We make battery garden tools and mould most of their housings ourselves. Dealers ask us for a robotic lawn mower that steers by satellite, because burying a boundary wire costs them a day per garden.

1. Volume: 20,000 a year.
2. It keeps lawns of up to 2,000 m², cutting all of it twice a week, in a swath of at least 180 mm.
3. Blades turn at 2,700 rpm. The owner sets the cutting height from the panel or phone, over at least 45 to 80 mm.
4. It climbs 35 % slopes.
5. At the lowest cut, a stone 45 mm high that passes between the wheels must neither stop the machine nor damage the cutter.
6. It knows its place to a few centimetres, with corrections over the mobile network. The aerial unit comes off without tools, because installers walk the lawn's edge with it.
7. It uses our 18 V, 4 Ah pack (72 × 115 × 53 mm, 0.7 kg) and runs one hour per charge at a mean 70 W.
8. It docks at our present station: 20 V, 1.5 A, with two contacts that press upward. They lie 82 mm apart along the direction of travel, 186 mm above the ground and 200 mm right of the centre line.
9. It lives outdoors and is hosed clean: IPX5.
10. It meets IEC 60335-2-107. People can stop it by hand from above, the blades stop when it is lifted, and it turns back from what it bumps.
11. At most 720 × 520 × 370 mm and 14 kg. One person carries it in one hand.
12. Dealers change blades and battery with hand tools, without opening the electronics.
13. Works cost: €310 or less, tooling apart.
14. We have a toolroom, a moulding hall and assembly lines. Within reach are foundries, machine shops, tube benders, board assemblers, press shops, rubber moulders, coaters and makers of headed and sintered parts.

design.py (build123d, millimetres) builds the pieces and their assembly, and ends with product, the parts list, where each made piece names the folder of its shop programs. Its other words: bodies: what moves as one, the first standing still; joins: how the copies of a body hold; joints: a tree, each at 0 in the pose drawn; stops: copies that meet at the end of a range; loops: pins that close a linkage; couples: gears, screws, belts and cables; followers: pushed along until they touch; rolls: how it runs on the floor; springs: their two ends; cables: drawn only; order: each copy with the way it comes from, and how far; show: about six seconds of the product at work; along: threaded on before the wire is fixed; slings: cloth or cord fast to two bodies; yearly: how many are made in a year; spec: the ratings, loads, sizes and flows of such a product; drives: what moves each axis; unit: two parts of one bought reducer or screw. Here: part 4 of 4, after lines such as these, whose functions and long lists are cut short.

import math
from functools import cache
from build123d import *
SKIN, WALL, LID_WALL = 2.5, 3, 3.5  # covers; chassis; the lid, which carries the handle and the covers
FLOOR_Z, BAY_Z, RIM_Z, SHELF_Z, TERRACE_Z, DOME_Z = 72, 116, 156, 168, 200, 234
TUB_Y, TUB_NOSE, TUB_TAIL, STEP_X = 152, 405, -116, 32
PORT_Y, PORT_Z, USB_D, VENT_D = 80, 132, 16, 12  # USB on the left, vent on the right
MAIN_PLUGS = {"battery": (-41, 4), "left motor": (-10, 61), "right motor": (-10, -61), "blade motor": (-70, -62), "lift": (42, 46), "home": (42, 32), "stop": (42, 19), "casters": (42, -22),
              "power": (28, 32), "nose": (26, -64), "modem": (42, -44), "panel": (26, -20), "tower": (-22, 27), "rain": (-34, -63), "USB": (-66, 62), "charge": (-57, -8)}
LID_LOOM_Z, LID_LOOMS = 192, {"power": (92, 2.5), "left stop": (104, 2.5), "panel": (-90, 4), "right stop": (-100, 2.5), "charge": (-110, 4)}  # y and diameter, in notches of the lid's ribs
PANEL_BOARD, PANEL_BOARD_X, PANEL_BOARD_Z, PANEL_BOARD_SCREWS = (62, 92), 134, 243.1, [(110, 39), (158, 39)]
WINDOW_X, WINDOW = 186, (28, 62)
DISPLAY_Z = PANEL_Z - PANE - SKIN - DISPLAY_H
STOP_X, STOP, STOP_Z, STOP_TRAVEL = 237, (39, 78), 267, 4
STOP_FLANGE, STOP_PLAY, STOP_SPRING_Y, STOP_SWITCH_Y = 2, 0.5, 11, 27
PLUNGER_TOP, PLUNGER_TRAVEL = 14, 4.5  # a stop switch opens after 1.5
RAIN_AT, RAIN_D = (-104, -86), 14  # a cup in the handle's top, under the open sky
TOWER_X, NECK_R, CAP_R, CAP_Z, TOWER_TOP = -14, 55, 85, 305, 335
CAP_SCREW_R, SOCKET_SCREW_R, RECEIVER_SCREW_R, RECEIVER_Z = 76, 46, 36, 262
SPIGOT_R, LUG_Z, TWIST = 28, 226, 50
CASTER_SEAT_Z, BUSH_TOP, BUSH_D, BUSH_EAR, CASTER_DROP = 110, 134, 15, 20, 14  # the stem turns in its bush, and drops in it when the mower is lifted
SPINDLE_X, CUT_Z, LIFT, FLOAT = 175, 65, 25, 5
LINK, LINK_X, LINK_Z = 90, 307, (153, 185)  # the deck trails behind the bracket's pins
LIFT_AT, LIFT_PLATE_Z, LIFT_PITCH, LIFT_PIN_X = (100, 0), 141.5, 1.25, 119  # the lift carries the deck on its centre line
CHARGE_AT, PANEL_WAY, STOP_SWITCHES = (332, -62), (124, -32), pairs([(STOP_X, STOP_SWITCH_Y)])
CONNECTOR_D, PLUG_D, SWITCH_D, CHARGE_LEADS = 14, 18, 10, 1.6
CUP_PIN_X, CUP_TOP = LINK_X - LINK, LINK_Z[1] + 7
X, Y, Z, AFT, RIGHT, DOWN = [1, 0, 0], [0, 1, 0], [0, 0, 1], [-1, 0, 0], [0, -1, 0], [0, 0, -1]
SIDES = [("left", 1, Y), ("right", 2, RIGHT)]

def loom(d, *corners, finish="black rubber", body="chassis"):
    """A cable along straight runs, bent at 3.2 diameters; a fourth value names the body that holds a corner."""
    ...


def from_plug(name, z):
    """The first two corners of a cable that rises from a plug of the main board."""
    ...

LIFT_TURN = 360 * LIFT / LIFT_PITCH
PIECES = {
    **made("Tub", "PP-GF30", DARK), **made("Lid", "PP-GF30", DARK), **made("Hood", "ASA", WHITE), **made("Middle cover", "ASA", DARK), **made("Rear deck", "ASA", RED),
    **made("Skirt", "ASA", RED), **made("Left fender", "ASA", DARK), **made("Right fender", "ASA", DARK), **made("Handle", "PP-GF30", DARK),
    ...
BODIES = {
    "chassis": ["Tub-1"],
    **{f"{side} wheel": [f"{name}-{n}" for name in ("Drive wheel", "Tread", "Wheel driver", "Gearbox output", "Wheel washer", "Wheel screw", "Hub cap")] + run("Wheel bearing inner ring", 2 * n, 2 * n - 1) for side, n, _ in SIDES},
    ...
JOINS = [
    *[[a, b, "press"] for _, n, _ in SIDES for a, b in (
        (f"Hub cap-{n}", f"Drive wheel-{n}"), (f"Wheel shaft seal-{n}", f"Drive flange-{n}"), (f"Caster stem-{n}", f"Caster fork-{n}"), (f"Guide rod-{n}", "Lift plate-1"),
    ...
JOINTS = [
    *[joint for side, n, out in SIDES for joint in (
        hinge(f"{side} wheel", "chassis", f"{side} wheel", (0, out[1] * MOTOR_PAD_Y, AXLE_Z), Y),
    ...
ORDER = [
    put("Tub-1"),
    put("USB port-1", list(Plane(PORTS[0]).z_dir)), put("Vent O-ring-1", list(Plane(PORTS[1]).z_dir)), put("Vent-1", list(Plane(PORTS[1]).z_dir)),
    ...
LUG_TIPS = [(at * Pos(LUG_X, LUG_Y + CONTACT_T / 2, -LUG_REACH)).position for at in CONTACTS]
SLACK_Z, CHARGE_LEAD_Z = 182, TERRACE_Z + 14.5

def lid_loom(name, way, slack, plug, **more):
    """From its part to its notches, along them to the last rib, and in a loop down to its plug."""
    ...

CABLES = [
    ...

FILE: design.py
    *[lid_loom(f"{side} stop", [(*at, DOME_Z - 10), (*at, LID_LOOM_Z)], slack, (MAIN_PLUGS["stop"][0], MAIN_PLUGS["stop"][1] + 2.5 * out[1]), finish="red rubber")
      for (side, _, out), at, slack in zip(SIDES, STOP_SWITCHES, ([(10, 88), (-50, 88), (-50, 46), (10, 26)], [(8, -82), (-44, -82), (-44, -34), (10, -10)]))],
    lid_loom("panel", [(*PANEL_WAY, PANEL_BOARD_Z - 0.4), (*PANEL_WAY, 224), (PANEL_WAY[0], -62, 224), (PANEL_WAY[0], -62, LID_LOOM_Z)], [(8, -72), (-34, -72), (-34, -42)], MAIN_PLUGS["panel"], finish="grey rubber"),
    lid_loom("charge", [(*CHARGE_AT, TERRACE_Z - 8), (*CHARGE_AT, 176), (300, -74, 176), (250, -80, LID_LOOM_Z)], [(8, -92), (-57, -92)], MAIN_PLUGS["charge"], finish="red rubber"),
    loom(4, *from_plug("tower", 172), (18, 27, 172), (18, 0, 172), (TOWER_X, 0, 172), (TOWER_X, 0, TERRACE_Z - 8)),
    loom(4, (TOWER_X, 0, 221.5), (TOWER_X, 0, RECEIVER_Z - 5), body="tower"),

    loom(3, *from_plug("rain", 160), (-20, -84, 160), (-40, -98, 148), (*RAIN_AT, 148), (*RAIN_AT, SHELF_Z - 8), finish="grey rubber"),
    loom(4, *from_plug("USB", 162), (-66, 88, 162), (-72, PORT_Y + 2, PORT_Z), (TUB_TAIL + 12.6, PORT_Y, PORT_Z)),
    *[loom(2.4, (CHARGE_AT[0] - 14, CHARGE_AT[1] + dy, CHARGE_LEAD_Z), *[(x, y, CHARGE_LEAD_Z) for x, y in way(lug.X, CHARGE_AT[1] + dy)], (lug.X, -151, 213), (lug.X, -160, lug.Z), tuple(lug), finish=colour)
      for lug, dy, way, colour in zip(LUG_TIPS, (-CHARGE_LEADS, CHARGE_LEADS), (lambda x, y: [(x, y)], lambda x, y: [(286, y), (286, -108), (x, -108)]), ("red rubber", "black rubber"))],
    loom(0.6, (PANEL_BOARD_X + 28, 0, PANEL_BOARD_Z + 2), (PANEL_BOARD_X + 28, 0, DISPLAY_Z + 1), (WINDOW_X - WINDOW[0] / 2 - 2.5, 0, DISPLAY_Z + 1), finish="orange plastic"),
]

product = {
    "name": "RTK robotic lawn mower",
    "yearly": 20000,
    "pieces": PIECES,
    "bodies": BODIES,
    "joins": JOINS,
    "joints": JOINTS,
    "stops": [{"joint": "cut height", "at": -LIFT, "between": ["Lift nut-1", "Lift lead screw-1"]}, {"joint": "cut height", "at": LIFT, "between": ["Lift nut-1", "Lift clip-1"]},
              {"joint": "deck float", "at": 0, "between": ["Float shoe-1", "Lift nut-1"]}, {"joint": "deck float", "at": LIFT + FLOAT, "between": ["Float shoe-1", "Lid-1"]},
              {"joint": "stop", "at": 0, "between": ["Stop button-1", "Middle cover-1"]}, {"joint": "stop", "at": STOP_TRAVEL, "between": ["Stop button-1", "Lid-1"]},
              *[{"joint": f"{side} swivel.slide", "at": at, "between": [f"{name}-{n}", f"Caster bush-{n}"]} for side, n, _ in SIDES for at, name in ((0, "Caster stem"), (CASTER_DROP, "Stem clip"))],
              *[{"joint": f"{side} stop switch", "at": at, "between": [f"Stop plunger-{n}", f"Stop switch-{n}"]} for side, n, _ in SIDES for at in (0, PLUNGER_TRAVEL)],
              *[{"joint": "tower twist", "at": at, "between": ["Antenna neck-1", "Tower socket-1"]} for at in (0, TWIST)]],
    "loops": [{"between": ["lower link", "deck"], "at": [CUP_PIN_X, 0, LINK_Z[0]], "axis": Y},
              {"type": "slot", "between": ["float shoe", "deck"], "at": [LIFT_PIN_X, 0, LINK_Z[1]], "axis": Y, "along": X}],
    "couples": [*[{"follows": f"{side} rotor", "drive": f"{side} wheel", "ratio": 100, "between": [f"Wheel motor rotor-{n}", f"Gearbox output-{n}"], "unit": True} for side, n, _ in SIDES],
                {"follows": "cut height", "drive": "lift drive", "ratio": LIFT_PITCH / 360, "between": ["Lift nut-1", "Lift lead screw-1"]}],
    "followers": [{"joint": f"{side} stop switch", "between": [f"Stop plunger-{n}", "Stop button-1"], "toward": -1} for side, n, _ in SIDES],
    "slings": [["Bellows-1", "chassis", "deck"]],  # it rolls, and is never taut
    "springs": [{"copy": f"Stop spring-{n}", "from": ["chassis", [STOP_X, out[1] * STOP_SPRING_Y, DOME_Z]], "to": ["stop button", [STOP_X, out[1] * STOP_SPRING_Y, STOP_Z - SKIN]]} for _, n, out in SIDES],
    "rolls": {"along": X, "wheels": [[f"{side} {what}", f"{piece}-{n}"] for side, n, _ in SIDES for what, piece in (("wheel", "Tread"), ("caster wheel", "Caster wheel"))]},
    "drives": [*[{"joint": f"{side} wheel", "by": [f"Wheel motor stator-{n}", f"Wheel motor rotor-{n}"], "rated": 4.5, "peak": 8, "speed": 240} for side, n, _ in SIDES],
               {"joint": "spindle", "by": ["Blade motor stator-1", "Blade motor rotor-1"], "rated": 0.16, "peak": 0.3, "speed": 16200},
               {"joint": "lift drive", "by": ["Lift gearmotor-1", "Lift gearmotor shaft-1"], "rated": 0.15, "peak": 0.4, "speed": 900}],
    "cables": CABLES,
    "order": ORDER,
    "show": [{"move": {"lift drive": LIFT_TURN, "deck float": 0}, "seconds": 0.8}, {"move": {"lift drive": -LIFT_TURN, "deck float": 0, "spindle": 720}, "seconds": 1.2},
             {"move": {"roll": 450, "spindle": 3600}, "seconds": 2.5, "steady": True},
             {"move": {"roll": 250, "left swivel.turn": -180, "right swivel.turn": 180, "spindle": 4680}, "seconds": 1.2},
             {"move": {"stop": STOP_TRAVEL}, "seconds": 0.3}, {"move": {"stop": 0}, "seconds": 0.3}],
    "spec": {"size": [647, 470, 335], "grams": 12000, "volts": 18, "watts": 70, "run_hours": 1, "ip": 5, "rpm": 2700, "use": "outdoor"},
}
